**Background**
A supplier to machine builders needs a six-axis robot arm with a vacuum gripper. The builders set it in closed cells, where it moves copper-clad circuit-board panels from stack to machine. Some will keep the arm and fit their own tool. The control cabinet is supplied separately.

**Goals**
- Reach 1,450 mm from the base axis to the wrist centre.
- Carry 10 kg, gripper included, with its centre of mass up to 100 mm in front of the tool flange and 50 mm beside its axis.
- Hold one panel of 660 × 750 × 0.8 mm (0.9 kg) from above, and part it from a panel that sticks to it.
- Serve stacks in every direction: a full turn of the base. Builders must be able to narrow that swing mechanically.
- Turn the three main axes at 190°/s or more.
- Return to a point within 0.2 mm, from either side.
- Hold any pose when power fails. One axis at a time can be freed by hand.
- Run two shifts a day.

**Constraints**
- Mass with gripper: 180 kg at most.
- Pedestal: four M16 threads on a 370 mm square centred on the base axis, and two 12 mm pins 195 mm in front of it, 260 mm apart.
- Tool flange: ISO 9409-1-50-4-M6.
- Supply: 400 V three-phase, 5 kW at most; compressed air at 6 bar.
- Arm protected to IP65 against board dust and wash-down.
- 400 units a year, at a works cost of about €18,000 without the cabinet.
- The maker is a foundry with a machine shop. It has no gear grinder, and its assembly team is small.

---

## What the stretched arm asks of each joint

I split the reach into 150 mm from base axis to shoulder, a 700 mm lower arm and a 600 mm forearm. The worst static case is the arm stretched level with 10 kg at its limit. With estimated masses of 21 kg (lower arm), 25 kg (elbow), 6 kg (forearm) and 2 kg (wrist), the shoulder holds 9.81 × (21 × 0.35 + 25 × 0.75 + 6 × 1.18 + 2 × 1.33 + 10 × 1.49) ≈ 500 N m.

| Axis | Static need, N m | Motor × ratio, before losses | Rated, N m |
|---|---|---|---|
| 1 | none | 6 × 119 = 713 | 600 |
| 2 | 500 | 6 × 119 = 713 | 600 |
| 3 | 130 | 2.4 × 123 = 295 | 230 |
| 4 | 20 | 0.48 × 96 = 46 | 32 |
| 5 | 20 | 0.48 × 80 = 38 | 26 |
| 6 | 5 | 0.48 × 50 = 24 | 16 |

Axis 1 only accelerates. The stretched arm holds an estimated 640 J at 250°/s, so its inertia is 2 × 640 / 4.36² = 67 kg m². The 1,400 N m peak brings it to full speed in about 0.2 s, or 0.24 s under the power cap set below.

## Keeping the first three joints hollow for cables

Motor and encoder cables outside the arm would snag in a closed cell and take wash-down, so they run through the joints. Axes 1 to 3 therefore get hollow cycloidal reducers with their own angular-contact bearings, and the motors stand beside them. Eight cables form a bundle 31 mm across; the lined bore of axis 1 is 35 mm.

| Choice | Taken | Loses |
|---|---|---|
| Shoulder motor | 256 mm from the axis, through an 80-tooth idler | Direct mesh: at 99 mm the 110 mm motor would run into the cable housing of 119 mm radius. One wheel spanning 256 mm at the same ratio would be about 400 mm across |
| Wrist motors | all three in the elbow, driving coaxial shafts | In the forearm: motor leads would twist through axis 4 |
| Base stop | slider pushed along a track | Fixed pin: it costs 8° each way, leaving ±172° |
| Structure | sand castings | Die castings: twelve dies at an assumed €40,000 add €1,200 to each arm of the first year, and the cored rooms don't suit them |

The lower arm hangs on one side of shoulder and elbow, so each of these joints needs only one reducer and one bearing set. The price is a tilting moment. Most of axis 1's 1,400 N m peak reaches reducer 2 that way, and it is rated for 2,000.

## Gears without a grinder

Ground, case-hardened gears are out. All five spur gear designs are 42CrMo4 tempered to 30 HRC and hobbed last on their ground bores, so no quench distorts the flanks. Contact stress at peak is estimated at 550 MPa, against an endurance of 720. The wrist's six mitre gears are small and fast, so they are bought hardened and ground.

## A full turn and still a stop

A rib in the turret's drum pushes a slider by its 20 mm pin. The slider moves 11° each way before it meets a polyurethane buffer, so the stop acts at about ±183°. A buffer over 90° of the track would take the 640 J in about 50 mm with 23 kN. That is 2.9 kN m about axis 1, and most of it reaches reducer 2, which is rated for 2.0 in tilting. So each buffer fills 136° and is of a softer polyurethane. Squeezed by the same quarter it gives 76 mm, which brings the force to 23 × 50 / 76 = 15.1 kN. Sixteen M10 threads in the base top take blocks that narrow the swing.

## Two shafts through one forearm

The 9 mm inner shaft runs in the 11.46 mm bore of the outer one. That is 17 mm across and passes the 21 mm bore of reducer 4. Mitre gears and a belt in each fork arm carry the motion on to strain-wave reducers at axes 5 and 6. These axes are coupled, and the controller must add the motions.

## Holding a thin panel

Seventeen of the 20 cups sit on this panel: 17 × 11 N = 187 N for a weight of 9 N. The number serves to spread support over a 0.8 mm sheet. The other three stand beside it, and a valve on each shuts. Stems have 8 mm of sprung stroke. Rows of M4 threads in the bars let builders move them. A blow nozzle at one corner is there to part stuck panels.

## What the main families are made of

| Pieces | Material | Process |
|---|---|---|
| Base, base top, turret, covers, arms, housings, fork, wrist body (12) | A356 | sand cast, milled, painted |
| Spur gears | 42CrMo4 | turned, bores ground, hobbed |
| Cross shafts, tubes, trunnion, idler axle | C45 | turned; cross shafts and trunnion also ground, the cross shafts' seal lands hardened |
| Two long wrist shafts | 100Cr6 | turned, lands induction-hardened, ground |
| Caps, cartridges, motor plate, adapter, frame bars | 6061-T6 | turned or milled |
| Pressure plates, nut strips, bridge | C45 | laser |
| Connector plate, service cover, arm cover, hose bracket | 5052 | laser, bent where needed |
| Liners; buffers and elbow damper | acetal; polyurethane (TPU) | turned; milled |

Castings get mostly 1.5° of draft, and 2.5 mm of stock on machined faces. Aluminium follows from the mass limit. Of 157 kg, the bought drives take 57 and the castings roughly 80; in iron with the same walls these alone would pass 200 kg. Plain bending allows it: the lower arm's slimmest section with 7 mm walls, about 102 × 70 mm, has a modulus near 59 cm³, so axis 2's full 1,400 N m gives about 24 MPa. Axis 1's peak bends it across the 70 mm side, where the modulus is near 46 cm³, with about 30 MPa. The rounded corners add a little to both. Sand-cast A356-T6 endures about 60 MPa, but fatigue at the corners of the arm's hatch has yet to be worked out.

## Cables and hoses

Under the base top the harness lies in a loose turn of 0.8 m, so half a turn twists it by 225° a metre. Two trunks go on through the lower arm to latched plugs in the elbow. Air hose and tool cable leave on axis 2, run outside, and lie in a bight behind the elbow for axis 4.

## Building and servicing it

Turret, reducer 1 and base top are joined first and lowered onto the base. The gear cover follows with reducer 2 and idler, then lower arm, elbow, forearm and wrist. The harness is drawn in before caps and covers close. Dowels clock axes 1 to 4 and notches mark zero. The wrist motors' pulleys pass through the motor plate into belts already hung, but changing one of those three belts means taking the plate off.

## Check against the brief

| Target | Verdict |
|---|---|
| Reach 1,450 mm | met: 150 + 700 + 600 |
| Payload 10 kg | met on static torque, all axes; masses estimated, 6 kg for frame and panel |
| Panel held; panels parted | force met, 187 N; parting to be tested |
| Full turn, can be narrowed | full turn met: ±180°; narrowing not met yet: the threads are there, but the blocks are not designed yet. They need buffers that take the 640 J within reducer 2's tilting rating, which at the nose's 0.185 m means 2.0 / 0.185 = 10.8 kN at most, over 23 × 50 / 10.8 = 106 mm, a fifth more with motor 1's rotor, and screws to match, then a test |
| 190°/s | met: slowest is axis 3 at 215°/s, motor at 4,400 rpm |
| 0.2 mm | to be tested: 0.05 estimated, plus 0.16 / 78 / 32 × 1,450 = 0.09 mm of gear play on axis 1; with the arm upright it takes moves that end from one side, see below. The reducers' lost motion must be added: an arc minute on axis 1 is 0.42 mm, and would force it too to arrive from one side |
| Holds pose; one axis freed | pose met: the brakes give 1,190, 394, 58, 48 and 30 N m on axes 2 to 6, each above its static need; freeing not shown yet: the cabinet's 24 V fails with the power, and nobody pinned could be freed, so selector and guarded button run on a lithium battery behind the connector plate. Its nine cells give about 2.6 V each at the brake's 1 A, less 0.6 V in a diode: 9 × 2.6 - 0.6 = 22.8 V, where a 24 V brake needs 21.6. These 6% rest on an assumed cell voltage: it must be measured on old, cold cells, and a tenth cell added if it falls short. The brake relay has to drop out, so a diode behind each of its contacts keeps the battery from holding it in |
| Two shifts | lives of reducers, bearings and belts, and motor heat, to be worked out, then to be tested |
| 180 kg | met: 157 kg, estimated |
| Pedestal, flange | met: four 18 mm holes on a 370 mm square, 12 mm pin holes 195 mm in front and 260 apart; four M6 on a 50 mm circle |
| 400 V, 5 kW; 6 bar | voltage and air met; 5 kW rests on a power cap: the motors' rated outputs total 4.8 kW, which leaves too little for losses if all run at full power together, and axis 1's peak alone is 1,400 × 4.36 = 6.1 kW. So the controller caps the motors' total output at 3.5 kW. At an assumed 80% from mains to shafts, and with 0.3 kW for brakes, valves and cabinet, that draws 3.5 / 0.8 + 0.3 = 4.7 kW, still to be measured; if it is over 5, the cap comes down. Lifting the stretched arm with axes 2 and 3 at 190°/s takes (500 + 130) × 3.32 = 2.1 kW before losses, so the cap only slows hard starts |
| IP65 | to be tested: V-rings, lip seals, gaskets |
| €18,000 | not costed, nor are the small team's assembly hours, and both are due before release; sand casting, hobbed gears, laser-cut plates and repeated drives serve it |

Weak spots I accept or still have to settle:
- A full-speed hit on the base stop gives 15.1 kN × 0.128 m = 1.94 kN m about axis 1. Most of it reaches reducer 2, just under its tilting rating of 2 kN m, so that reducer must be inspected afterwards. The buffers' stiffness is estimated; a drop test must show that the force stays under 2.0 / 0.128 = 15.6 kN. The 640 J leave out motor 1's rotor, which at 119 times the speed adds about a fifth; the buffers must first be sized again with it.
- Gravity closes the play of axis 2 except near its balance point. With the arm upright, two meshes leave 2 × 0.16 / 78 / 32 × 1,300 = 0.17 mm, with the 0.05 too much. So the controller ends such moves from one side: within 10° of the balance point, axis 2 always arrives from the front, and a move from behind goes 0.05° past, seven times the play, and comes back slowly. That leaves the 0.05, if friction keeps the flanks together, which is to be tested.
- The outside hose winds round the forearm as axis 4 turns. About 0.85 m lies between its clamps at elbow and forearm, where an estimated 0.6 is needed at the end of the range; chafing is still to be tested.
- Axis 2's end buffers are too small: each has 25 cm³ for about 480 J, where axis 1's have 290 for 640. They must grow before release.
- The frame and its hoses also narrow axes 5 and 6.

The model below still lacks:
- swing blocks, which hold up its release
- a sign at the brake button: prop the arm before freeing axis 2 or 3

design.py (build123d, millimetres) builds the pieces and their assembly, and ends with product, the parts list, where each made piece names the folder of its shop programs. Its other words: bodies: what moves as one, the first standing still; joins: how the copies of a body hold; joints: a tree, each at 0 in the pose drawn; stops: copies that meet at the end of a range; couples: gears, screws, belts and cables; followers: pushed along until they touch; cables: drawn only; order: each copy with the way it comes from, and how far; show: about six seconds of the product at work; stands: false if it is held, hung or bolted down; mounted: what a wall, door or bench holds; pushed: stays until it is moved on; yearly: how many are made in a year; spec: the ratings, loads, sizes and flows of such a product; drives: what moves each axis; tools: tool points with their payload; tolerances: datums, sizes and fits that matter, by piece. Part 1 of 6:

FILE: design.py
"""Six-axis arm of 1,450 mm reach with a suction frame for copper-clad panels."""

import functools
import math
from bisect import bisect
from collections import namedtuple
from itertools import accumulate

from build123d import *


SHOULDER_OUT = 150
SHOULDER_UP = 470
LOWER_ARM = 700
FOREARM = 600
FLANGE_OUT = 88
LEAN = 28  # lower arm, forward from upright
DIP = 32  # forearm, below level
TOOL_TURN = 58

# Shop standards
DRAFT = 1.5
STOCK = 2.5  # cast-on metal that is machined away
LEAD_IN = 0.5
PRESS = 0.03  # a pressed shaft is this much over its hole
SEAT = 0.01  # a journal is this much over its bearing's bore
SMALL_SEAT = 0.005  # in the wrist's thin, fast bearings the journal is this much over its nominal size (k5), and the ring's bore this much under
SLIP = 0.04  # a spigot is this much under its bore
TIGHT = 0.01  # a seat is this much under an outer ring that turns under its load
EASY, RING_FLOAT = 0.02, 0.3  # play of a bearing's other ring, which is bonded if it locates the shaft; its room along the shaft if it floats
BOND = 0.03  # room for retaining compound
FLAT_DEPTH, FLAT_W = 0.5, 6.35  # under the set screw of a bonded pulley
PITCH = {3: 0.5, 4: 0.7, 5: 0.8, 6: 1.0, 8: 1.25, 10: 1.5, 12: 1.75}
TAP_DRILL = {3: 2.5, 4: 3.3, 5: 4.2, 6: 5.0, 8: 6.8, 10: 8.5, 12: 10.2}
CLEAR = {3: 3.4, 4: 4.5, 5: 5.5, 6: 6.6, 8: 9.0, 10: 11.0, 16: 18.0}
CAP_HEAD = {3: (5.5, 2.5), 4: (7, 3), 5: (8.5, 4), 6: (10, 5), 8: (13, 6), 10: (16, 8)}  # ISO 4762: head, key
LARGE_DOWEL, SMALL_DOWEL, WRIST_DOWEL = (8, 18, 10), (6, 14, 8), (4, 10, 6)  # diameter, length, depth in its seat
WRIST_DOWEL_UNDER, WRIST_DOWEL_SEAT = 0.01, WRIST_DOWEL[0] - 0.03  # h8 pins: tight in the forearm, which is reamed under size, and a slip fit in the H7 pin hole of reducer 4
DOWEL_FLOAT = 0.5  # of the second dowel of a pair in its slot, each way
MARK_W, MARK_DEPTH = 4, 3  # a notch each side of a joint; the pairs line up with the lower arm upright and forearm and wrist level
STEEL_T = 3.42  # pressure plates and nut strips
FOREARM_WASHER = (4.3, 9, 0.8)  # ISO 7089 M4
EYE, SMALL_EYE = (12, 20.5, 30, 54, 53), (10, 17, 25, 45, 45)  # eye bolts DIN 580: thread, its length, collar and bore, ring, height
BEARINGS = {"688": (8, 16, 5), "6802": (15, 24, 5), "6805": (25, 37, 7), "6004": (20, 42, 12), "6810": (50, 65, 7)}

# Hollow cycloidal reducers; lengths run back from the output face
Cycloid = namedtuple("Cycloid", "ratio out_d out_pcd out_m body_d flange_d flange_pcd flange_m nose seat back rear end in_d in_pcd in_m in_n bore tube_d")
MAIN_REDUCER = Cycloid(32, 136, 104, 10, 172, 200, 186, 8, 34, 62, 78, 88, 94, 76, 64, 5, 6, 52, 45)
ELBOW_REDUCER = Cycloid(41, 108, 78, 8, 126, 150, 138, 6, 30, 58, 72, 80, 86, 52, 43, 4, 4, 34, 30)
REDUCER_SCREWS = 8
REDUCER_PILOT = 4
CLOCKING = {MAIN_REDUCER: LARGE_DOWEL, ELBOW_REDUCER: SMALL_DOWEL}  # one dowel on the circle of the output screws

# AC servo motors with brake and encoder; lengths run back from the flange face
Servo = namedtuple("Servo", "side corner flange stack brake length pilot_d pilot_h pcd m shaft_d shaft_l rotor_d")
MAIN_MOTOR = Servo(110, 16, 14, 108, 152, 194, 95, 3, 130, 8, 19, 54, 62)
ELBOW_MOTOR = Servo(80, 12, 10, 82, 112, 138, 70, 3, 90, 5, 16, 32, 44)
WRIST_MOTOR = Servo(40, 6, 7, 70, 98, 120, 30, 2.5, 46, 4, 8, 48, 22)
PLUG_BOX = {MAIN_MOTOR: (54, 30, 136), ELBOW_MOTOR: (29, 14, 57), WRIST_MOTOR: (12, 7, 49)}  # width, height, length; it starts at the flange

# Spur gears
# They are hobbed last, on their ground bores, from 42CrMo4 tempered to 30 HRC: no quench distorts flanks that can't be ground here. These bear 550 MPa at the drives' peak, and endure 720
Spur = namedtuple("Spur", "module teeth width")
MAIN_PINION, MAIN_IDLER, MAIN_WHEEL = Spur(2, 21, 24), Spur(2, 80, 20), Spur(2, 78, 20)
ELBOW_PINION, ELBOW_WHEEL = Spur(1.5, 24, 18), Spur(1.5, 72, 14)
BACKLASH, GEAR_PLACE = 0.08, {"H7": 0.05, "H8": 0.07}  # taken off each gear's teeth; position tolerance of a bored and of a milled seat
MAIN_WHEEL_HUB, ELBOW_WHEEL_HUB = 10, 6  # from the reducer's input end to the teeth
MAIN_WHEEL_WEB, ELBOW_WHEEL_WEB = 18, 12
MAIN_KEY, ELBOW_KEY, PULLEY_KEY = (6, 3.5, 2.8, 20), (5, 3, 2.3, 12), (3, 1.8, 1.4, 8)  # DIN 6885 A: width, depth in shaft and hub, length. The pulleys take the 3 x 3 that small servos have on their 8 shaft
IDLER_RIB, IDLER_HUB, IDLER_HOLES = 2, 56, (104, 6, 25)
AXLE_D, AXLE_PILOT, AXLE_COLLAR, AXLE_FOOT_D, AXLE_FOOT_T, AXLE_PCD = 26, 6, 39, 54, 10, 42
END_WASHER = {19: (6, 16, 25, 4), 16: (5, 12, 22, 3.5)}  # by motor shaft: thread and length of the screw, diameter and thickness of the washer

# Base
FOOT_SIDE, FOOT_T, FOOT_CORNER, FOOT_BOLTS, FOOT_PINS, FOOT_PIN_D = 440, 22, 40, 370, [(195, -130), (195, 130)], 12
BASE_R, BASE_H, BASE_WALL, BASE_FLOOR, BASE_DECK, BASE_MOUTH_R = 202, 140, 9, 6, 30, 168
BOX_REAR, BOX_W, BOX_H = -370, 320, 134
WINDOW_W, WINDOW_H, WINDOW_Z = 260, 78, 68
PLATE_W, PLATE_H, PLATE_T = 292, 110, 3.04
PLATE_SCREWS = [(y, WINDOW_Z + z) for y in (-138, -46, 46, 138) for z in (-47, 47)]
POWER_SOCKET, SIGNAL_SOCKET, AIR_INLET, BRAKE_SELECTOR, BRAKE_BUTTON = (-96, 76), (-46, 88), (-44, 48), (102, 86), (112, 48)
Socket = namedtuple("Socket", "flange pitch barrel tail")
POWER_SHELL, SIGNAL_SHELL = Socket(50.8, 39.7, 44.5, 40), Socket(30, 22, 23, 19)  # MIL-DTL-5015 shell 28; M23
INLET_THREAD, BUTTON_THREAD, SELECTOR_THREAD, SELECTOR_PEG = (16, 19), (12, 15), (10, 14), 10.5  # each with its nut's width across flats
BOARD_L, BOARD_W, BOARD_T, BOARD_CORNER, BOARD_HOLES, BOARD_AT, BOARD_SPACER = 80, 50, 1.6, 2, (72, 42), (20, 57), 10
BOARD_PLUGS = {"controller": (0, 16), "arm": (0, -16), "encoder 1": (-24, 0), "encoder 2": (24, 0), "battery": (0, -4)}
BATTERY_AT, EARTH_STUD = (20, 95), (-92, 38)
RELEASE_PACK, RELEASE_AT, RELEASE_SCREWS = (36.5, 40, 90), (79.5, 51), (24, 26)  # the battery that frees a brake by hand: width, height, depth; its middle; pitches of its four screws

# Base top: a dish that carries the output of reducer 1
TOP_T, TOP_PCD, TOP_SCREWS, TOP_WELL_R, TOP_WALL = 18, 376, 12, 93, 12
OUTPUT_1_Z, TOP_EARTH = 112, (-40, -72)
HARNESS_R, HARNESS = 11.5, {"power": 10, "motor 2": 8, "encoder 2": 5, "signal": 7, "encoder 1": 5, "motor 1": 8, "air": 8, "tool": 8}  # the cables in axis 1, seven round the first
# The harness is clamped to a bracket under the base top; the clamp's screws pass above and below it and face the window in the base
HARNESS_CLAMP, HARNESS_CLAMP_Z, HARNESS_CLAMP_SCREWS = (44, 58, 24), 57, 44  # depth, height, length along the cables
CLAMP_FOOT_X, CLAMP_FOOT_W, CLAMP_FOOT_HOLES = (-104, -68), 44, [(-82, -13), (-82, 13)]
LINER_WALL, LINER_NOSE = 2, 2
DRUM_RING = (328, 339, 8)  # V-ring: seat, outside, fitted width
# The stop of axis 1: a rib in the drum takes a slider along by its pin, in a greased and covered track, so that it meets a buffer 3 degrees past each half turn.
# A buffer of 290 cm3 takes the 640 J of the stretched arm at full speed in about 76 mm, with 15 kN, which keeps reducer 2 within its tilting rating
STOP_R, TRACK_W, TRACK_H, TRACK_CORNER = 128, 40, 33, 10
STOP_T, STOP_PLAY, STOP_PIN = 31.75, 1, (20, 60)  # thickness of slider and buffers; the slider's play a side
STOP_PIN_SEAT = STOP_PIN[0] - 0.02  # reamed under size, so that every m6 pin is tight
SLIDER_HALF, STOP_SWING, BUFFER_ARC, BUFFER_W = 22, 11, 136, 30  # three angles and a width
TRACK_COVER_W, TRACK_COVER_T, TRACK_LAP, TRACK_SLOT = 66, 6.35, 4, 54  # the cover laps the track's ends, and its slot runs each way, by these angles
TRACK_SCREWS, TRACK_SCREW_ANGLES, TRACK_BOSS = 52, (0, 16, 42, 80, 122, 164), (165, 12)  # between the two rows; the radius and floor of the boss, a full ring
STOP_RIB, STOP_RIB_WAIST, STOP_RIB_Z = 30, 16, 167  # as cast, between the pin's two seats, and its foot
BLOCK_ANGLES, BLOCK_NOSE = (30, 60, 90, 120), (195, 172, 198, 40)  # places for blocks that narrow the range; reach, bottom, top and width of the drum's nose that meets them

# Turret
DRUM_R, DRUM_Z0, DRUM_Z1 = 175, 162, 208
HUMP_X, HUMP_R, HUMP_Z = -35, 140, 273
MOTOR_1_ANGLE, GREASE_1, GREASE_1_Z = 120, (-69, -12), 214
OUTPUT_2_Y = -154
CASE_R, CASE_LOW_R, CASE_Y, CASE_BACK = 168, 117, -92, 14
CASE_ROOM_R, CASE_LOW_ROOM_R = 135, 90
IDLER_ANGLE, MOTOR_2_ANGLE = -70, -52  # from axis 2 to the idler, and from there to the motor
BOSS_R, BOSS_Y = 75, -68
WEB_ROOM = [(114, 190), (148, 190), (138, 222, 20), (108, 278, 20), (82, 314), (58, 314), (58, 272, 8), (97, 262, 8), (97, 228, 8), (114, 218, 8)]  # it keeps 13 of wall to the gear room
COVER_BOLT_R, COVER_LOW_BOLT_R, COVER_BOLT_Y, COVER_NOSE_Y = 148, 99, -101, -131
DAMPER_R, DAMPER_ANGLES, DAMPER_D, DAMPER_H, DAMPER_Y = 108, (-78, -142), 36, 28, -117
FILL_PLUG, DRAIN_PLUG, FILLER_Y = (112, 42), (17, -34), -112  # from axis 2, and from motor 2
JACK_AT, JACK_Y, COVER_PAD_AT, COVER_PAD_Y, LOW_EYE_AT, LOW_EYE_Y = (157, 29), -103, (117, 41), -124, (150, -136), -105  # distance and direction from axis 2
# It is lifted without its tool, the lower arm upright and the forearm folded down: its centre of mass is then 150 under the upper eye bolt and 115 inside the foot's edge
TOP_EYE = (100, -40, 638)  # the small eye on the cover only steadies it, and stays under the lower arm's sweep
HOUSING_R, HOUSING_STEP, HOUSING_END_R, HOUSING_H, HOUSING_WALL, HOUSING_PCD, HOUSING_FLANGE = 119, 75, 78, 180, 6, 256, 10
HOUSING_END = (0, -16)  # the narrow end stands above axis 2
HOUSING_GATE, HOUSING_GATE_ANGLE, GATE_SEAL_T = 52, -135, 12  # notch for the harness
GATE_CABLES = {"power": (-7, 18), "signal": (7, 18), "air": (6, 38), "tool": (-6, 38)}  # places in the notch
HOUSING_RIB_ANGLE, HOUSING_RIB, HOUSING_PLUG = -20, [(6, 117, 8), (80, 113, 6.5), (HOUSING_H, 84, 5)], (79, HOUSING_END[1], 135)  # rib: height, distance from the axis, radius
HOUSING_LID, HOUSING_LID_T = [(48, -102), (82, -80), (110, 6), (96, 38), (36, 68)], 6.35  # the corners of one half
HOUSING_MOUTH, HOUSING_END_WALL, HOUSING_LID_PCD = 108, 14, 132
GROMMET_D, DRESS_GAP = 25, 9  # the hoses leave on axis 2, so that it doesn't draw on them
TWIN_CLAMP, TWIN_GAP = (16, 36, 16), 20  # length, width, height
MAIN_SEAL, ELBOW_SEAL = (45, 62, 8), (30, 47, 7)  # DIN 3760

# Lower arm: rows along it of half width, outer and inner side
ARM_PARTING, ARM_WALL = -186, 7
ARM_ROWS = [(0, 71, -214, -154), (70, 72, -219, -154), (200, 68, -233, -155), (290, 64, -232, -154), (430, 55, -219, -145), (560, 51, -213, -143), (630, 50, -212, -148), (700, 49, -211, -155)]
HUB_IN, HUB_OUT, HUB_FLOOR = -150, -222, -172
SHOULDER_HUB_R, ELBOW_HUB_R = 76, 64
SHOULDER_CAP_SEAT, ELBOW_CAP_SEAT, CAP_SPIGOT, CAP_T, CAP_PRESS = 128, 102, 6, 7, 0.09
PRY_W, PRY_DEPTH, ELBOW_COLLAR = 12, 2.5, (60, 7)
ARM_PLUG_X, BRIDGE_AT, UPPER_PLUGS_AT = 37, (-229, 275), (-216, 425)  # two screws hold the bridge of the harness, two close spare holes
BRIDGE, BRIDGE_T, BRIDGE_Y, ARM_EARTH_R = (90, 20), 6.35, -216, 23
ARM_HATCH, ARM_HATCH_Y = (64, 110, 16), -147  # over the bridge, in the arm's inner side: width, length, corner
ARM_FRONT_HOLES = [(69.5, -169, s) for s in (136, 146)]
PAD_AT, PAD_W, PAD_L, PAD_T = (52, -176, 575), 56, 58, 9
SHOULDER_LUG = (26, 30, -127)  # width, length, face
ELBOW_LUG, ELBOW_LUG_Y, ELBOW_LUG_BEVEL = (84, 124, 4.5), -120, (12, 8)  # from and to its distance from axis 3, half angle; it is bevelled to clear the cover's cone

# Elbow: rows along the forearm of top, bottom, near side, far side, fullness
ELBOW_PARTING, ELBOW_WALL, ELBOW_FRONT, ELBOW_FRONT_WALL = 22, 8, 148, 22
ELBOW_ROWS = [(-146, 86, -78, -54, 108, 4), (-80, 103, -98, -66, 113, 4), (0, 110, -109, -70, 115, 4), (80, 107, -105, -70, 115, 3.6), (ELBOW_FRONT, 99, -88, -69, 113, 3)]
ELBOW_BOSS_R, ELBOW_FACE_Y, ELBOW_ROOM_R, ELBOW_GEAR_Y, MOTOR_3_Y = 106, -96, 81, -42, -32
ELBOW_BOLT_R, ELBOW_BOLT_ANGLES, ELBOW_BOLT_Y, ELBOW_NOSE_Y = 93, (60, 110, 155, 205, 250, 300), -104, -133
# The damper of axis 3 acts 1.5 degrees past each end of the range. Each of its cheeks takes the 50 J of the forearm at full speed in about 6 mm, with 15 kN
ELBOW_DAMPER_R, ELBOW_DAMPER_W, ELBOW_DAMPER_HALF, ELBOW_DAMPER_ANGLE, ELBOW_DAMPER_Y, ELBOW_DAMPER_T = 97, 26, 15, -4, -115.6, 25.4
DAMPER_RIB, DAMPER_RIB_W, DAMPER_RIB_Y = (74, 102), 20, -140  # a rib of the cover backs both cheeks
CHEEK_Y, CHEEK = -71, (-42, 59)
GREASE_3_Y, GREASE_3_ANGLES = -82, (180, -35)
HATCH_X, HATCH_L, HATCH_W, HATCH_RIM, HATCH_Y = -12, 232, 112, 13, 118
# The trunks end in two latched plugs under the service cover. Their sockets snap into a bracket on a shelf, and each motor and each encoder has six poles of one
SHELF, JUNCTION_X, JUNCTION_Y = (12, 57, 83), 30, 90  # shelf: from x, to x, back
JUNCTION_W, JUNCTION_H, JUNCTION_FOOT, JUNCTION_T, JUNCTION_SCREWS, JUNCTION_EARTH = 108, 25, 26, 1.9, 80, (21, -5)
Connector = namedtuple("Connector", "pitch width height z")
MOTOR_CONNECTOR, ENCODER_CONNECTOR = Connector(4.2, 53, 12, 22), Connector(3, 38, 9, -29.5)
CONNECTOR_Y, SOCKET_BACK, SOCKET_FRONT, PLUG_L, SOCKET_ARM, SOCKET_BARB = 104, 14, 11, 24, 2, 0.6
CLAMP_BOSS, CLAMP_BOSS_D = (137, 20), 16  # for the clamp of the hose
FRONT_BOLTS = [(-54, 47), (-26, 71), (56, 82), (99, 40), (97, -42), (70, -71), (9, -73), (-52, -45)]
FRONT_DOWELS = [(-56, 5), (102, 0)]

# Axis 4 housing: rows along it of near side, far side, bottom, top, fullness
ROLL_SEAM, ROLL_SEAT, ROLL_BOLT_X = 300, 284, 162
ROLL_ROWS = [(ELBOW_FRONT, -69, 113, -88, 99, 3), (166, -68, 111, -86, 97, 3), (196, -64, 85, -72, 78, 2.5), (232, -60, 64, -62, 64, 2.1), (ROLL_SEAM, -56, 56, -56, 56, 2)]
BOLT_NOTCH_R = 9.5
ROLL_ROOM = [(168, -46, 78, -54, 60, 2.2), (200, -48, 66, -54, 58, 2.1), (248, -47, 49, -47, 49, 2)]

# Strain-wave units; lengths run back from the output face
Wave = namedtuple("Wave", "ratio out_d out_pcd out_m out_n body_d flange_d flange_pcd flange_n nose front seat rear end")
ROLL_REDUCER = Wave(80, 62, 46, 4, 8, 74, 95, 84, 12, 3, 11, 19, 44, 50)
BEND_REDUCER = Wave(80, 48, 38, 4, 6, 65, 80, 72, 8, 4, 24, 29.5, 29.5, 41.5)
TWIST_REDUCER = Wave(50, 40, 22, 4, 6, 44, 64, 56, 8, 3, 3, 28, 32, 67)
ROLL_INPUT_D, ROLL_INPUT_PCD, ROLL_BORE = 44, 36, 21

# Wrist motors and belts
BELT_PITCH, BELT_W, PULLEY_W, PULLEY_TEETH, ROLL_PULLEY_TEETH = 3, 9, 11.5, 30, 36
MOTOR_PLATE_T, MOTOR_SPACER, SPACER_D, SPACER_PILOT = 6.35, 43, 24, 10  # the spacers lead the motors' heat into the housing, 5 W/K
SPACER_PILOT_L, SPACER_SEAT_DEPTH = 3, 3.5  # each pilot stands in a blind seat, so that the screw's head clamps the plate on the spacer's shoulder
MOTOR_SLIDE = (-2, 1)  # each motor slides in to take its belt, and out to tension it
PULLEY_BORE, PULLEY_SEAT = 8, 7.99  # of the eight keyed pulleys. One pulley of each belt has no flanges, so that the belt slides on from the side
ROLLER_D, ROLLER_W, ROLLER_ASIDE, ROLLER_THROW, ROLLER_GRIP = 22, 10, 12, 2.5, 10.5  # eccentric roller on the back of each fork belt
WRIST_MOTORS = {4: (62.9, -40), 5: (60, 16), 6: (60, 72)}  # distance from axis 4, and direction
PULLEY_X = {4: 135, 5: 122.5, 6: 110}
SPACERS = [(-12, -32), (70, -15), (51, 49)]
OUTER_SHAFT_D, OUTER_SHAFT_BORE, INNER_SHAFT_D = 17, 11.46, 9

# Forearm and fork; the fork's sizes run from the wrist centre
FOREARM_R, FOREARM_END_R, FOREARM_WALL = 52, 56, 7
ROLL_RING = (74, 84, 9)  # V-ring: seat, outside, fitted width
BRACKET_PAD_Z, BRACKET_SCREWS = 57, (338, 372)
APEX = -135  # where the shafts meet the cross shafts
FORK_R, FORK_REAR_R, FORK_HALF, FORK_GAP, FORK_ROOT, FORK_RIM, FORK_SEAT = 51, 43, 61, 36, -98, 8, 42
FORK_FLANGE_T, FORK_SCREWS = 10, [(y, z) for y in (-16, 16) for z in (-47, 47)]
FORK_COVER_T, FORK_RING_D = 4.76, 62
CARTRIDGE_PILOT, CARTRIDGE_FLANGE, CARTRIDGE_PCD, CARTRIDGE_IN, CARTRIDGE_OUT = 50, 64, 57, 33.5, 47.5
NOSE_IN, CARTRIDGE_NOSE = 20, 29  # the holders of axis 6 reach in to their small gears
Mitre = namedtuple("Mitre", "module teeth face front back hub_d screw")
SMALL_MITRE, LARGE_MITRE = Mitre(1, 20, 4.5, 7, 17, 16, 14), Mitre(1.5, 30, 8, 18, 33, 28, 30)
SMALL_MITRE_BORE, LARGE_MITRE_BORE, SHAFT_COLLAR = 6, 14, 17.5
SMALL_SHIM, LARGE_SHIM = (6, 12, 1), (14, 20, 0.5)  # DIN 988; each is chosen to set its gear's mesh
REAR_NEEDLE, TAIL_NEEDLE, TAIL_FLOAT = (15, 21, 12), (6, 10, 6), 2  # drawn cups HK1512 and HK0606
SHAFT_SEAL, TRUNNION_SEAL, BEND_SEAL, TRUNNION_SEAT = (15, 21, 3), (55, 63, 5), (65, 75, 5), 41
SEAL_LAND = 14.9  # 15 h11, hardened and plunge-ground; it lies under the journals, so that no bearing ring is pressed over it
INNER_SEAL, MITRE_SEAT_END = (9, 13, 3), 27  # between the two long shafts, in the large mitre gear; the shafts of the large gears end behind it
WRIST_PULLEY_Y = 48

# Wrist body and tool flange
WRIST_R, WRIST_HALF, NOSE_R, NOSE_X, WRIST_ROOM = 41, 34, 33, 46, 26
BEND_OUTPUT_Y, TWIST_OUTPUT_X, TRUNNION_PILOT = 18, 74, 30
FLANGE_D, FLANGE_PCD, FLANGE_BORE, FLANGE_BORE_DEPTH = 63, 50, 31.5, 9  # ISO 9409-1-50-4-M6

# Hose bracket on the forearm
BRACKET_T, BRACKET_Y, BRACKET_W, BRACKET_L, BRACKET_RISE = 3.04, -30, 46, 190, 54

# Suction frame, from the middle of the tool flange
PANEL_DROP, PANEL, PANEL_AT = 98, (660, 750, 0.8), (5, 35)
BAR_W, BAR_T, BAR_TOP, BAR_EDGE = 25.4, 9.525, -32, 2
RAIL_L, RAIL_Y, RAIL_PITCH, BAR_PITCH = 600, 372, 50, 55
BAR_X = (-250, -100, 100, 200)
HUB_PLATE, HUB_PLATE_T, HUB_BORE = (226, 134), 6.35, 25
STEM_OUT, CLIP_W, CLIP_T, CLIP_H, CLIP_BACK = 48, 15.875, 3.175, 38, 15.9  # flat bar 5/8 x 1/8 inch; its web lies against the bar's side, which keeps it square
STEM_D, STEM_STROKE, CUP_D, CUP_H, TUBE_D = 9, 8, 20, 18, 6
# Each stem: the hole that its bracket is screwed to, and the way it points. The first three stand beside this panel, and their valves shut.
STEMS = ([(x, -RAIL_Y, -90) for x in (-275, 25, 175)] + [(x, -RAIL_Y, 90) for x in (-175, -25, 275)] + [(x, RAIL_Y, -90) for x in (-175, 25, 275)]
         + [(BAR_X[0], y, 180) for y in (-220, -110, 0, 110, 220)] + [(BAR_X[3], y, 180) for y in (-275, 275)] + [(BAR_X[3], y, 0) for y in (-110, 110)]
         + [(BAR_X[1], y, 180) for y in (-275, 275)])
MANIFOLDS, MANIFOLD_PORTS = [(x, y) for x in BAR_X[1:3] for y in (-165, 165)], 5
FED_STEMS = [(3, 0, 18, 9, 10), (11, 12, 13, 19, 6), (1, 4, 2, 14, 5), (16, 17, 15, 8, 7)]  # by each manifold's ports
EJECTOR_X, EJECTOR_SCREWS, EJECTOR_INLET, VALVE_X, VALVE_SCREWS = 66, 100, -37, 85, 56
NOZZLE_AT = (BAR_X[0], 275, 180)

X, Y, Z = Vector(1, 0, 0), Vector(0, 1, 0), Vector(0, 0, 1)
UP = (Align.CENTER, Align.CENTER, Align.MIN)
DOWN = (Align.CENTER, Align.CENTER, Align.MAX)


# Sculpted bodies


def section(x, y0, y1, z0, z1, n, mid, slope):
    """The outline across X at x: y0 to y1 wide at height mid, z0 to z1 high. n: 2 an ellipse, 3 full, 6 nearly square; (above, below) if they differ. Both halves lean in from mid by slope, the draft."""
    y, half, edges = (y0 + y1) / 2, (y1 - y0) / 2, []
    for high, power in zip((z1 - mid, z0 - mid), n if isinstance(n, tuple) else (n, n)):
        if abs(high) < 1e-6:
            edges.append(Edge.make_line((x, y1, mid), (x, y0, mid)))
            continue
        lean = min(slope * abs(high), 0.6 * half)
        turns = [k * math.pi / 400 for k in range(401)]
        rise = [abs(math.sin(t)) ** (2 / power) if 0 < k < 400 else 0 for k, t in enumerate(turns)]
        fine = [Vector(x, y + (half - lean * r) * math.copysign(abs(math.cos(t)) ** (2 / power), math.cos(t)), mid + high * r) for t, r in zip(turns, rise)]
        run = [0, *accumulate((b - a).length for a, b in zip(fine, fine[1:]))]
        spots = [(bisect(run, s := run[-1] * k / 12) - 1, s) for k in range(1, 12)]
        points = [fine[0], *(fine[i] + (fine[i + 1] - fine[i]) * ((s - run[i]) / (run[i + 1] - run[i])) for i, s in spots), fine[-1]]
        ways = [Vector(0, -lean, way * high).normalized() * (run[-1] / 12) for way in (1, -1)]
        edges.append(Edge.make_spline(points, ways, parameters=list(range(13)), scale=False))
    return Wire(edges)


def rounded(s, depth, how):
    """Rows that close the end s over depth: a "dome", a barrel about "y" or "z" (which narrows at its tip, for draft), or "flat" with an edge of that radius."""
    x, y0, y1, z0, z1, n, mid = s
    y, out = (y0 + y1) / 2, []
    for f in (0.12, 0.2, 0.3, 0.4, 0.5, 0.6, 0.7, 0.8, 0.87, 0.93, 0.97, 0.99, 1):
        fy, fz = {"dome": (f, f), "y": (1, f), "z": (f, 1 - (1 - f) ** 4 * 1.3), "flat": (1, 1)}[how]
        edge = abs(depth) * (1 - f) * (how == "flat")
        out.append((x + depth * (1 - math.sqrt(1 - f * f)), y + (y0 - y) * fy + edge, y + (y1 - y) * fy - edge, mid + (z0 - mid) * fz + edge, mid + (z1 - mid) * fz - edge, n, mid))
    return out


def even(rows):
    """Rows at even steps, on curves that pass through the given ones and never overshoot them: a loft through uneven sections bulges."""
    flat = [(*r[:5], *(r[5] if isinstance(r[5], tuple) else (r[5], r[5])), r[6]) for r in rows]
    steps = [math.hypot(b[0] - a[0], max(abs(v - u) for u, v in zip(a[1:5], b[1:5]))) for a, b in zip(flat, flat[1:])]
    rates = [[(v - u) / h for u, v in zip(a, b)] for a, b, h in zip(flat, flat[1:], steps)]
    slopes = [rates[0], *([2 * p * q / (p + q) if p * q > 0 else 0 for p, q in zip(a, b)] for a, b in zip(rates, rates[1:])), rates[-1]]
    out, count = [], min(max(round(sum(steps) / 15), 20), 40)
    for i in range(count):
        s, k = i * sum(steps) / (count - 1), 0
        while k < len(steps) - 1 and s > steps[k]:
            s, k = s - steps[k], k + 1
        t, h = s / steps[k], steps[k]
        r = [(1 + 2 * t) * (1 - t) ** 2 * a + t * (1 - t) ** 2 * h * p + t * t * (3 - 2 * t) * b + t * t * (t - 1) * h * q for a, b, p, q in zip(flat[k], flat[k + 1], slopes[k], slopes[k + 1])]
        out.append((*r[:5], (r[5], r[6]), r[7]))
    return out


def laid(rows, wall, start, end, past):
    rows = [(*r[:5], r[5] if len(r) > 5 else 2.5, r[6] if len(r) > 6 else (r[3] + r[4]) / 2) for r in rows]
    if wall:
        slope = lambda k, i: (rows[min(k + 1, len(rows) - 1)][i] - rows[max(k - 1, 0)][i]) / (rows[min(k + 1, len(rows) - 1)][0] - rows[max(k - 1, 0)][0])
        rows = [(r[0], *(r[i] + wall * math.hypot(1, slope(k, i)) * (1 if i % 2 else -1) for i in range(1, 5)), *r[5:]) for k, r in enumerate(rows)]
    for way, how in ((1, start), (-1, end)):
        first, rest = (rows[0], rows[1:]) if way > 0 else (rows[-1], rows[-2::-1])
        first = (first[0] + way * (wall if how else -past * bool(wall)), *first[1:])
        rows = ((rounded(first, way * max(how[0] - wall, 1), how[1]) if how else [first]) + rest)[::way]
    return even(rows)


def body(rows, wall=0.0, start=None, end=None, draft=DRAFT, at=Plane.XY):
    """A smooth solid along X through rows (x, y0, y1, z0, z1, n, mid). start, end: (depth, kind) closes that end. With wall: the room inside."""
    rows = laid(rows, wall, start, end, 0)
    near = [(rows[max(k - 1, 0)], rows[min(k + 1, len(rows) - 1)]) for k in range(len(rows))]
    steep = [min(math.hypot(1, max(abs(b[1] - a[1]), abs(b[2] - a[2])) / (b[0] - a[0])), 4) for a, b in near]
    return Solid.make_loft([at * section(*r, math.tan(math.radians(draft)) * s) for r, s in zip(rows, steep)])


# Places and outlines


def polar(r, angle, centre=(0, 0)):
    return centre[0] + r * math.cos(math.radians(angle)), centre[1] + r * math.sin(math.radians(angle))


def ring(pcd, count, first=0, centre=(0, 0)):
    return [polar(pcd / 2, first + 360 * k / count, centre) for k in range(count)]


def at_x(x, points=((0, 0),)):
    return [Vector(x, y, z) for y, z in points]


def at_y(y, points=((0, 0),)):
    return [Vector(x, y, z) for x, z in points]


def at_z(z, points=((0, 0),)):
    return [Vector(x, y, z) for x, y in points]


def facing(at, way, x_dir=None):
    """The place at a point whose z looks along way."""
    return Location(Plane(at, x_dir or (Y if abs(way.X) > 0.9 else X), way))


def side(y):
    """The sketch plane x, z at that y; it looks toward -y."""
    return Plane((0, y, 0), X, -Y)


def across(x):
    """The sketch plane y, z at that x; it looks toward +x."""
    return Plane((x, 0, 0), Y, X)


def outline(corners):
    """A face through corners (x, y) or (x, y, radius)."""
    face = Face(Wire.make_polygon([(c[0], c[1], 0) for c in corners]))
    for c in corners:
        if len(c) > 2:
            face = face.fillet_2d(c[2], [min(face.vertices(), key=lambda v: math.dist((v.X, v.Y), c[:2]))])
    return face if face.normal_at().Z > 0 else -face


def oblong(length, width, radius, centre=(0, 0)):
    return outline([(centre[0] + i * length / 2, centre[1] + j * width / 2, radius) for i, j in ((-1, -1), (1, -1), (1, 1), (-1, 1))])


def hull(*circles):
    """The face that a band makes round circles (centre, radius), given anticlockwise. One with a negative radius presses on the band from outside."""
    ways = [math.degrees(math.atan2(b[1] - a[1], b[0] - a[0]) - math.acos((r - s) / math.dist(a, b))) for (a, r), (b, s) in zip(circles, circles[1:] + circles[:1])]
    edges = []
    for k, (centre, r) in enumerate(circles):
        start, end, (onward, s) = ways[k - 1], ways[k], circles[(k + 1) % len(circles)]
        edges.append(Edge.make_three_point_arc(polar(r, start, centre), polar(r, start + ((end - start) % 360 - 360 * (r < 0)) / 2, centre), polar(r, end, centre)))
        edges.append(Edge.make_line(polar(r, end, centre), polar(s, end, onward)))
    return Face(Wire(edges))


def sector(r, width, start, end, corner):
    """A piece of a ring about the origin, with rounded corners; r is its mean radius."""
    inner, outer = ([polar(r + s * width / 2, a) for a in (start, (start + end) / 2, end)] for s in (-1, 1))
    face = Face(Wire([Edge.make_three_point_arc(*outer), Edge.make_line(outer[2], inner[2]), Edge.make_three_point_arc(*inner[::-1]), Edge.make_line(inner[0], outer[0])]))
    return face.fillet_2d(corner, face.vertices())


def chamfered(profile):
    """A turned profile (diameter, z) or (diameter, z, chamfer) as corners (radius, z)."""
    points, corners = [Vector(p[0] / 2, p[1]) for p in profile], []
    for k, p in enumerate(points):
        ends = (points[k - 1], points[(k + 1) % len(points)])
        corners += [p + (q - p).normalized() * profile[k][2] for q in ends] if len(profile[k]) > 2 else [p]
    return [(p.X, p.Y) for p in corners]


def spun(corners, at=Vector(), way=Z, mode=Mode.ADD):
    """Adds the body of a half section (radius, height) about an axis."""
    revolve(facing(at, way) * (Plane.XZ * outline(corners)), Axis(at, way), mode=mode)


def turned(profile):
    spun(chamfered(profile))


def rod(d, start, end, mode=Mode.ADD):
    with Locations((0, 0, min(start, end))):
        Cylinder(d / 2, abs(end - start), align=UP, mode=mode)


def cut_flat(d, z):
    """Cuts a flat on the +x side of a shaft."""
    with Locations((d / 2 - FLAT_DEPTH, 0, z)):
        Box(d, d, FLAT_W, align=(Align.MIN, Align.CENTER, Align.CENTER), mode=Mode.SUBTRACT)


def keyseat(start, end=None):
    """For the key of a pulley whose near side is at z = start, or anywhere up to end; on the +x side of its shaft."""
    width, depth, hub, length = PULLEY_KEY
    reach = (start + (PULLEY_W - length + width) / 2, (end or start) + (PULLEY_W + length - width) / 2)
    return Pocket(across(PULLEY_BORE / 2 - depth) * slot((0, 0), 90, reach, width), X, depth)


def seat_of(bearing):
    """Only the idler's outer rings turn."""
    return BEARINGS[bearing][1] + (-TIGHT if bearing == "6004" else EASY)


def lean_of(height):
    return height * math.tan(math.radians(DRAFT))


# Machined features. way: the direction from which the tool comes.
Faced = namedtuple("Faced", "at way")  # the highest face, milled flat
Bored = namedtuple("Bored", "floor way d height fit", defaults=[False])  # round pocket or seat; a fit has a lead-in
Sunk = namedtuple("Sunk", "floor way d height")  # counterbore or spot face
Pocket = namedtuple("Pocket", "floor way height")  # floor: a face
Groove = namedtuple("Groove", "floor way inner outer height")  # seat of a V-ring
Drilled = namedtuple("Drilled", "mouth way d depth")  # through
Reamed = namedtuple("Reamed", "mouth way d depth through", defaults=[False])
Tapped = namedtuple("Tapped", "mouth way d depth through", defaults=[False])


def pilot_of(cut):
    """Diameter and depth of the hole that is drilled before tapping or reaming."""
    if isinstance(cut, Tapped):
        return TAP_DRILL[cut.d], cut.depth + (0 if cut.through else 2 * PITCH[cut.d])
    return round(cut.d, 1) - (0.2 if cut.d <= 13 else 0.5), cut.depth + (0 if cut.through else 1)


def slot(centre, angle, travel, width):
    """A slot along a direction, from travel[0] to travel[1] about its centre."""
    return hull(*[(polar(t, angle, centre), width / 2) for t in travel])


def dowel_holes(mouths, way, d, depth, through=False):
    """A reamed hole for the first dowel of a pair; for the second, a slot that points at it."""
    first, second = mouths
    floor = facing(second - way * depth, way, (first - second).normalized()) * slot((0, 0), 0, (-DOWEL_FLOAT, DOWEL_FLOAT), d + SLIP)
    return Reamed([first], way, d, depth, through), Pocket(floor, way, depth)


def clocking_slot(axis, mouth, way, dowel):
    """For the one dowel that sets a piloted flange's angle."""
    d, length, seated = dowel
    return dowel_holes([axis, mouth], way, d, length - seated + 1)[1]


def notch(centre, way, out, reach, width=MARK_W, depth=MARK_DEPTH):
    """A notch in the face through centre that looks along way; it runs along out, from reach[0] to reach[1]."""
    return Pocket(facing(centre - way * depth, way, out) * slot((0, 0), 0, (reach[0] + width / 2, reach[1]), width), way, depth)


def heading(plane, angle):
    """The direction at that angle in a sketch plane."""
    return plane.x_dir * math.cos(math.radians(angle)) + plane.y_dir * math.sin(math.radians(angle))


def machine(cuts):
    """Cuts the features from the part that is being built."""
    for cut in cuts:
        if isinstance(cut, Faced):
            continue
        if isinstance(cut, Pocket):
            extrude(cut.floor, cut.height, dir=cut.way, mode=Mode.SUBTRACT)
            continue
        r = cut[2] / 2
        if isinstance(cut, Groove):
            half = [(r, 0), (cut.outer / 2, 0), (cut.outer / 2, cut.height), (r, cut.height)]
        elif isinstance(cut, Bored) and cut.fit:
            half = [(0, 0), (r, 0), (r, cut.height - LEAD_IN), (r + LEAD_IN, cut.height), (0, cut.height)]
        elif isinstance(cut, (Bored, Sunk)):
            half = [(0, 0), (r, 0), (r, cut.height), (0, cut.height)]
        elif isinstance(cut, Drilled) or cut.through:
            half = [(0, 0), (r, 0), (r, -cut.depth), (0, -cut.depth)]
        else:
            d, depth = pilot_of(cut)
            half = [(0, 0), (r, 0), (r, -cut.depth), (d / 2, -cut.depth), (d / 2, -depth), (0, -depth - 0.18 * d)]
        tool = Solid.revolve(Plane.XZ * outline(half), 360, Axis.Z)
        with Locations(*[facing(p, cut.way) for p in cut[0]]):
            add(tool, mode=Mode.SUBTRACT)


def casting(outer, rooms, cuts):
    with BuildPart() as piece:
        add(outer)
        for room in rooms:
            add(room, mode=Mode.SUBTRACT)
        machine(cuts)
    return piece.part


def flank(gear, r):
    """Half the angle that an involute tooth covers at radius r."""
    pitch_r, pressure = gear.module * gear.teeth / 2, math.radians(20)
    here = math.acos(min(1, pitch_r * math.cos(pressure) / r))
    return math.degrees((math.pi * gear.module / 2 - BACKLASH) / (2 * pitch_r) + math.tan(pressure) - pressure - math.tan(here) + here)


def toothed(gear):
    """The outline of a spur gear, with a tooth on +x."""
    pitch_r, step = gear.module * gear.teeth / 2, 360 / gear.teeth
    tip, root = pitch_r + gear.module, pitch_r - 1.25 * gear.module
    low = max(pitch_r - 0.9 * gear.module, pitch_r * math.cos(math.radians(20)))
    radii, edges = (low, (low + tip) / 2, tip), []
    for k in range(gear.teeth):
        a, foot = k * step, flank(gear, low)
        rise, fall = ([polar(r, a + sign * flank(gear, r)) for r in radii] for sign in (-1, 1))
        gap = [polar(root + 0.06 * gear.module, a + step / 2 + sign * (step / 2 - foot) * 0.55) for sign in (-1, 1)]
        edges += [Edge.make_three_point_arc(*rise), Edge.make_line(rise[2], fall[2]), Edge.make_three_point_arc(*fall[::-1]),
                  Edge.make_spline([Vector(p) for p in (fall[0], gap[0], polar(root, a + step / 2), gap[1], polar(low, a + step - foot))])]
    return Face(Wire(edges))


def centres(a, b):
    return a.module * (a.teeth + b.teeth) / 2


def tip_d(gear):
    return gear.module * (gear.teeth + 2)


# Places that follow from the sizes
AXIS_2 = (SHOULDER_OUT, SHOULDER_UP)
IDLER = polar(centres(MAIN_WHEEL, MAIN_IDLER), IDLER_ANGLE, AXIS_2)
MOTOR_1 = polar(centres(MAIN_WHEEL, MAIN_PINION), MOTOR_1_ANGLE)
MOTOR_2 = polar(centres(MAIN_IDLER, MAIN_PINION), MOTOR_2_ANGLE, IDLER)
MOTOR_3 = (-centres(ELBOW_WHEEL, ELBOW_PINION), 0)
MOTOR_1_Z = OUTPUT_1_Z - OUTPUT_2_Y
TOP_Z, TOP_FLOOR_Z = BASE_H + TOP_T, OUTPUT_1_Z - TOP_T
ROLL_OUTPUT_X = ROLL_SEAT + ROLL_REDUCER.seat
FORK_REAR = APEX - FORK_SEAT
FOREARM_END = FOREARM + FORK_REAR
MOTOR_PLATE_X = ELBOW_FRONT - MOTOR_SPACER - MOTOR_PLATE_T
MOTORS_456 = {axis: polar(*place) for axis, place in WRIST_MOTORS.items()}
HARNESS_AT = dict(zip(HARNESS, [(0, 0), *ring(2 * HARNESS_R, len(HARNESS) - 1, 25)]))


def flange_holes(unit, centre=(0, 0)):
    return ring(unit.flange_pcd, REDUCER_SCREWS, 22.5, centre)


def output_holes(unit, centre=(0, 0)):
    return ring(unit.out_pcd, REDUCER_SCREWS, 22.5, centre)


def oval(inset, top=CASE_R, low=CASE_LOW_R):
    return hull((AXIS_2, top - inset), (IDLER, low - inset))


def motor_holes(motor, centre=(0, 0), turn=0):
    return ring(motor.pcd, 4, 45 + turn, centre)


def tapped_over(mouths, way, d, depth, room, r):
    """Tapped holes; those within r of a room behind the wall run through into it."""
    return [Tapped([p for p in mouths if ((p - room).length < r) == through], way, d, depth, through) for through in (False, True)]


# Base: sand cast, with the box for the plugs at its rear. It is closed below, and two pins set it on its pedestal
TOP_HOLES, TOP_DOWELS = ring(TOP_PCD, TOP_SCREWS, 15)[:-1], [polar(TOP_PCD / 2, a) for a in (0, 150)]  # no screw under the gear case
FOOT_HOLES = ring(FOOT_BOLTS * math.sqrt(2), 4, 45)
BASE_CUTS = [
    Faced(Vector(0, 0, 0), -Z),
    Drilled(at_z(0, FOOT_HOLES), -Z, CLEAR[16], FOOT_T),
    Reamed(at_z(0, FOOT_PINS), -Z, FOOT_PIN_D, 14),
    Faced(Vector(0, 0, BASE_H), Z),
    Tapped(at_z(BASE_H, TOP_HOLES), Z, 10, 20),
    Reamed(at_z(BASE_H, TOP_DOWELS), Z, 8, 12),
    Sunk(at_z(FOOT_T - 2, FOOT_HOLES), Z, 36, 3),
    Faced(Vector(BOX_REAR, 0, 0), -X),
    Pocket(across(BOX_REAR + 20) * oblong(WINDOW_W, WINDOW_H, 10, (0, WINDOW_Z)), -X, 20),
    Tapped(at_x(BOX_REAR, PLATE_SCREWS), -X, 5, 9),
]


@functools.cache
def base_outside():
    with BuildPart() as base:
        extrude(oblong(FOOT_SIDE, FOOT_SIDE, FOOT_CORNER), FOOT_T, taper=3)
        fillet(base.edges().group_by(Axis.Z)[-1], 4)
        spun([(0, 0), (BASE_R + 12, 0), (BASE_R + 12, FOOT_T - 2), (BASE_R + 3, FOOT_T + 12, 15), (BASE_R, BASE_H), (0, BASE_H)])
        box = outline([(-BOX_W / 2, 0), (BOX_W / 2, 0), (BOX_W / 2 - 4, BOX_H, 14), (4 - BOX_W / 2, BOX_H, 14)])
        extrude(across(BOX_REAR) * box, -BOX_REAR - 100)
    return base.part


@functools.cache
def base_room():
    wall, under_deck = BASE_R - BASE_WALL, BASE_H - BASE_DECK
    with BuildPart() as room:
        spun([(0, BASE_FLOOR), (wall + 3.5, BASE_FLOOR), (wall, under_deck - 12, 12), (BASE_MOUTH_R + 1, under_deck, 6), (BASE_MOUTH_R, BASE_H + STOCK), (0, BASE_H + STOCK)])
        half, roof = BOX_W / 2 - BASE_WALL, BOX_H - BASE_WALL
        rear, front = BOX_REAR + 13, -112
        loft([Plane.XY.offset(z) * oblong(front - rear - 2 * inset, 2 * (half - inset), 14 - inset, ((front + rear) / 2, 0)) for z, inset in ((BASE_FLOOR, 0), (under_deck - 2, 4))])
        loft([Plane.XY.offset(z) * oblong(-BASE_R - rear - 2 * inset, 2 * (half - inset), 14 - inset, ((rear - BASE_R) / 2, 0)) for z, inset in ((under_deck - 2, 4), (roof, 7))])
    return room.part


def make_base():
    return casting(base_outside(), [base_room()], BASE_CUTS)


# Base top
TRACK_HALF, TRACK_TOP = SLIDER_HALF + STOP_SWING + BUFFER_ARC, TOP_Z - TRACK_COVER_T
TRACK_FLOOR = TRACK_TOP - TRACK_H
TRACK_HOLES = [polar(STOP_R + s * TRACK_SCREWS / 2, a) for s in (-1, 1) for a in sorted({way * a for a in TRACK_SCREW_ANGLES for way in (-1, 1)})]
BLOCK_HOLES = [polar(TOP_PCD / 2, s * a + apart) for s in (1, -1) for a in BLOCK_ANGLES for apart in (-5, 5)]


def along_track(width, past, corner=TRACK_CORNER, r=STOP_R):
    return sector(r, width, -TRACK_HALF - past, TRACK_HALF + past, corner)


BASE_TOP_CUTS = [
    Faced(Vector(0, 0, TOP_Z), Z),
    Bored(at_z(OUTPUT_1_Z + REDUCER_PILOT), Z, MAIN_REDUCER.out_d + 16, STOCK + 1),
    Bored(at_z(OUTPUT_1_Z), Z, MAIN_REDUCER.out_d, REDUCER_PILOT, fit=True),
    Bored(at_z(TOP_FLOOR_Z - 1), Z, MAIN_REDUCER.tube_d - 3, TOP_T + 1),
    Pocket(Pos(0, 0, TRACK_TOP) * along_track(TRACK_COVER_W + 15, TRACK_LAP + 0.5, r=STOP_R - 7), Z, TRACK_COVER_T),
    Pocket(Pos(0, 0, TRACK_FLOOR) * along_track(TRACK_W, 0), Z, TRACK_H),
    Tapped(at_z(TRACK_TOP, TRACK_HOLES), Z, 6, 16),
    Drilled(at_z(OUTPUT_1_Z, output_holes(MAIN_REDUCER)), Z, CLEAR[10], TOP_T),
    Drilled(at_z(TOP_Z, TOP_HOLES), Z, CLEAR[10], TOP_T),
    *dowel_holes(at_z(TOP_Z, TOP_DOWELS), Z, 8, TOP_T, through=True),
    clocking_slot(*at_z(OUTPUT_1_Z, [(0, 0), (MAIN_REDUCER.out_pcd / 2, 0)]), Z, LARGE_DOWEL),
    Groove(at_z(DRUM_Z0 - DRUM_RING[2]), Z, DRUM_RING[0], DRUM_RING[1] + 5, TOP_Z - DRUM_Z0 + DRUM_RING[2]),
    notch(Z * TOP_Z, Z, Y, (DRUM_R + 1, BASE_R + 2), depth=1),
    Tapped(at_z(TOP_Z, BLOCK_HOLES), Z, 10, 12),
    Faced(Vector(0, 0, TOP_FLOOR_Z), -Z),
    Groove(at_z(BASE_H), -Z, 2 * BASE_MOUTH_R - 2, 2 * BASE_R + 8, STOCK + 1),
    Tapped(at_z(TOP_FLOOR_Z, [TOP_EARTH, *CLAMP_FOOT_HOLES]), -Z, 5, 10),
]

@functools.cache
def base_top_outside():
    well = TOP_WELL_R + TOP_WALL
    with BuildPart() as top:
        spun([(0, TOP_FLOOR_Z), (well - 2, TOP_FLOOR_Z), (well, BASE_H + 6, 6), (BASE_MOUTH_R - 16, BASE_H + 6, 4), (BASE_MOUTH_R - 6, BASE_H - STOCK), (BASE_R - 0.5, BASE_H - STOCK), (BASE_R, TOP_Z), (0, TOP_Z)])
        r, low = TRACK_BOSS[0], TRACK_FLOOR - TRACK_BOSS[1]
        spun([(well - 5, low), (r - lean_of(TRACK_TOP - low), low), (r, TRACK_TOP), (well - 5, TRACK_TOP)])
    return top.part


@functools.cache
def base_top_room():
    floor = OUTPUT_1_Z + REDUCER_PILOT + STOCK
    with BuildPart() as room:
        spun([(0, floor), (TOP_WELL_R - 2, floor, 6), (TOP_WELL_R, TOP_Z + STOCK), (0, TOP_Z + STOCK)])
    return room.part


def make_base_top():
    return casting(base_top_outside(), [base_top_room()], BASE_TOP_CUTS)


# Turret: the drum on reducer 1 and the oval gear case of axis 2 are one casting
COVER_BOLTS = ([polar(COVER_BOLT_R, a, AXIS_2) for a in (5, 37, 75, 112, 150, 188)] + [polar(COVER_LOW_BOLT_R, a, IDLER) for a in (-18, -51, -84, -127)]
               + [(SHOULDER_OUT + 151, SHOULDER_UP - 84), (SHOULDER_OUT - 84, SHOULDER_UP - 132)])
COVER_DOWELS = [polar(COVER_BOLT_R, 56, AXIS_2), polar(COVER_LOW_BOLT_R + 3, -105, IDLER)]
HOUSING_HOLES, HOUSING_LID_HOLES = ring(HOUSING_PCD, 4, 0), ring(HOUSING_LID_PCD, 4, 45, HOUSING_END)
DRAIN = (MOTOR_2[0] + DRAIN_PLUG[0], MOTOR_2[1] + DRAIN_PLUG[1])
LOW_EYE = polar(*LOW_EYE_AT, AXIS_2)
TURRET_SEAT_Z, SEAL_1_Z = OUTPUT_1_Z + MAIN_REDUCER.back, MOTOR_1_Z - 7
TURRET_CUTS = [
    Faced(Vector(0, 0, DRUM_Z0), -Z),
    Bored(at_z(STOP_RIB_Z), -Z, 2 * DRUM_R - 24, STOP_RIB_Z - DRUM_Z0),
    Bored(at_z(TRACK_FLOOR + STOP_PIN[1] + 4, [(1 - STOP_R, s * (STOP_RIB_WAIST / 2 + STOP_PIN[0] / 2 + 1)) for s in (-1, 1)]), -Z, STOP_PIN[0] + 2, STOP_PIN[0]),
    Bored(at_z(TURRET_SEAT_Z), -Z, MAIN_REDUCER.flange_d + 4, TURRET_SEAT_Z - DRUM_Z0),
    Bored(at_z(TURRET_SEAT_Z + 12), -Z, MAIN_REDUCER.body_d, 12, fit=True),
    *tapped_over(at_z(TURRET_SEAT_Z, flange_holes(MAIN_REDUCER)), -Z, 8, 16, at_z(TURRET_SEAT_Z, [MOTOR_1])[0], MAIN_MOTOR.pilot_d / 2),
    Bored(at_z(SEAL_1_Z - MAIN_SEAL[2] - 1), -Z, MAIN_SEAL[1] + 14, STOCK + 1),
    Bored(at_z(SEAL_1_Z), -Z, MAIN_SEAL[1], MAIN_SEAL[2] + 1, fit=True),
    notch(Z * DRUM_Z0, -Z, Y, (DRUM_R - 2, DRUM_R + 2)),
    Sunk([Vector(TOP_EYE)], Z, EYE[2] + 2, 8),
    Tapped([Vector(TOP_EYE)], Z, EYE[0], EYE[1] + 3),
    Pocket(Pos(*MOTOR_1, MOTOR_1_Z) * Rot(0, 0, MOTOR_1_ANGLE) * oblong(MAIN_MOTOR.side + 4, MAIN_MOTOR.side + 4, 10), Z, 10),
    Bored(at_z(MOTOR_1_Z - 20, [MOTOR_1]), Z, MAIN_MOTOR.pilot_d, 20, fit=True),
    Tapped(at_z(MOTOR_1_Z, motor_holes(MAIN_MOTOR, MOTOR_1, MOTOR_1_ANGLE)), Z, 8, 13),
    Pocket(side(CASE_Y) * oval(-2), -Y, 90),
    Tapped(at_y(CASE_Y, COVER_BOLTS), -Y, 10, 19),
    Reamed(at_y(CASE_Y, COVER_DOWELS), -Y, 8, 12),
    Sunk(at_y(CASE_Y + 9, [LOW_EYE]), -Y, 14, 9),
    Sunk(at_y(BOSS_Y + 1, [DRAIN]), -Y, 14, 4),
    Tapped(at_y(BOSS_Y + 1, [DRAIN]), -Y, 8, 10, through=True),
    Bored(at_y(0, [AXIS_2]), Y, HOUSING_PCD + 24, STOCK + 1),
    Bored(at_y(-MAIN_SEAL[2] - 1, [AXIS_2]), Y, MAIN_SEAL[1], MAIN_SEAL[2] + 1, fit=True),
    Bored(at_y(-CASE_BACK - 1, [AXIS_2]), Y, MAIN_SEAL[0] + 5, CASE_BACK),
    Tapped(at_y(0, ring(HOUSING_PCD, 4, 0, AXIS_2)), Y, 6, 10),
    Bored(at_y(0, [MOTOR_2]), Y, 2 * BOSS_R + 4, STOCK + 1),
    Bored(at_y(BOSS_Y + 8, [MOTOR_2]), Y, MAIN_MOTOR.pilot_d, -BOSS_Y - 8, fit=True),
    *tapped_over(at_y(0, motor_holes(MAIN_MOTOR, MOTOR_2)), Y, 8, CASE_BACK, at_y(0, [IDLER])[0], CASE_LOW_ROOM_R),
]
TURRET_CABLE_BORE = Bored(at_z(HUMP_Z), -Z, MAIN_SEAL[0] + 5, HUMP_Z - SEAL_1_Z)
# Grease goes in beside the pinion and leaves over the wheel
TURRET_PORTS = [Tapped(at_z(HUMP_Z - 1, [GREASE_1]), Z, 8, HUMP_Z - MOTOR_1_Z + 17, through=True),
                Tapped(at_z(GREASE_1_Z, [polar(BOSS_R + 1, MOTOR_1_ANGLE, MOTOR_1)]), heading(Plane.XY, MOTOR_1_ANGLE), 8, BOSS_R - MAIN_MOTOR.pilot_d / 2 + 5, through=True)]
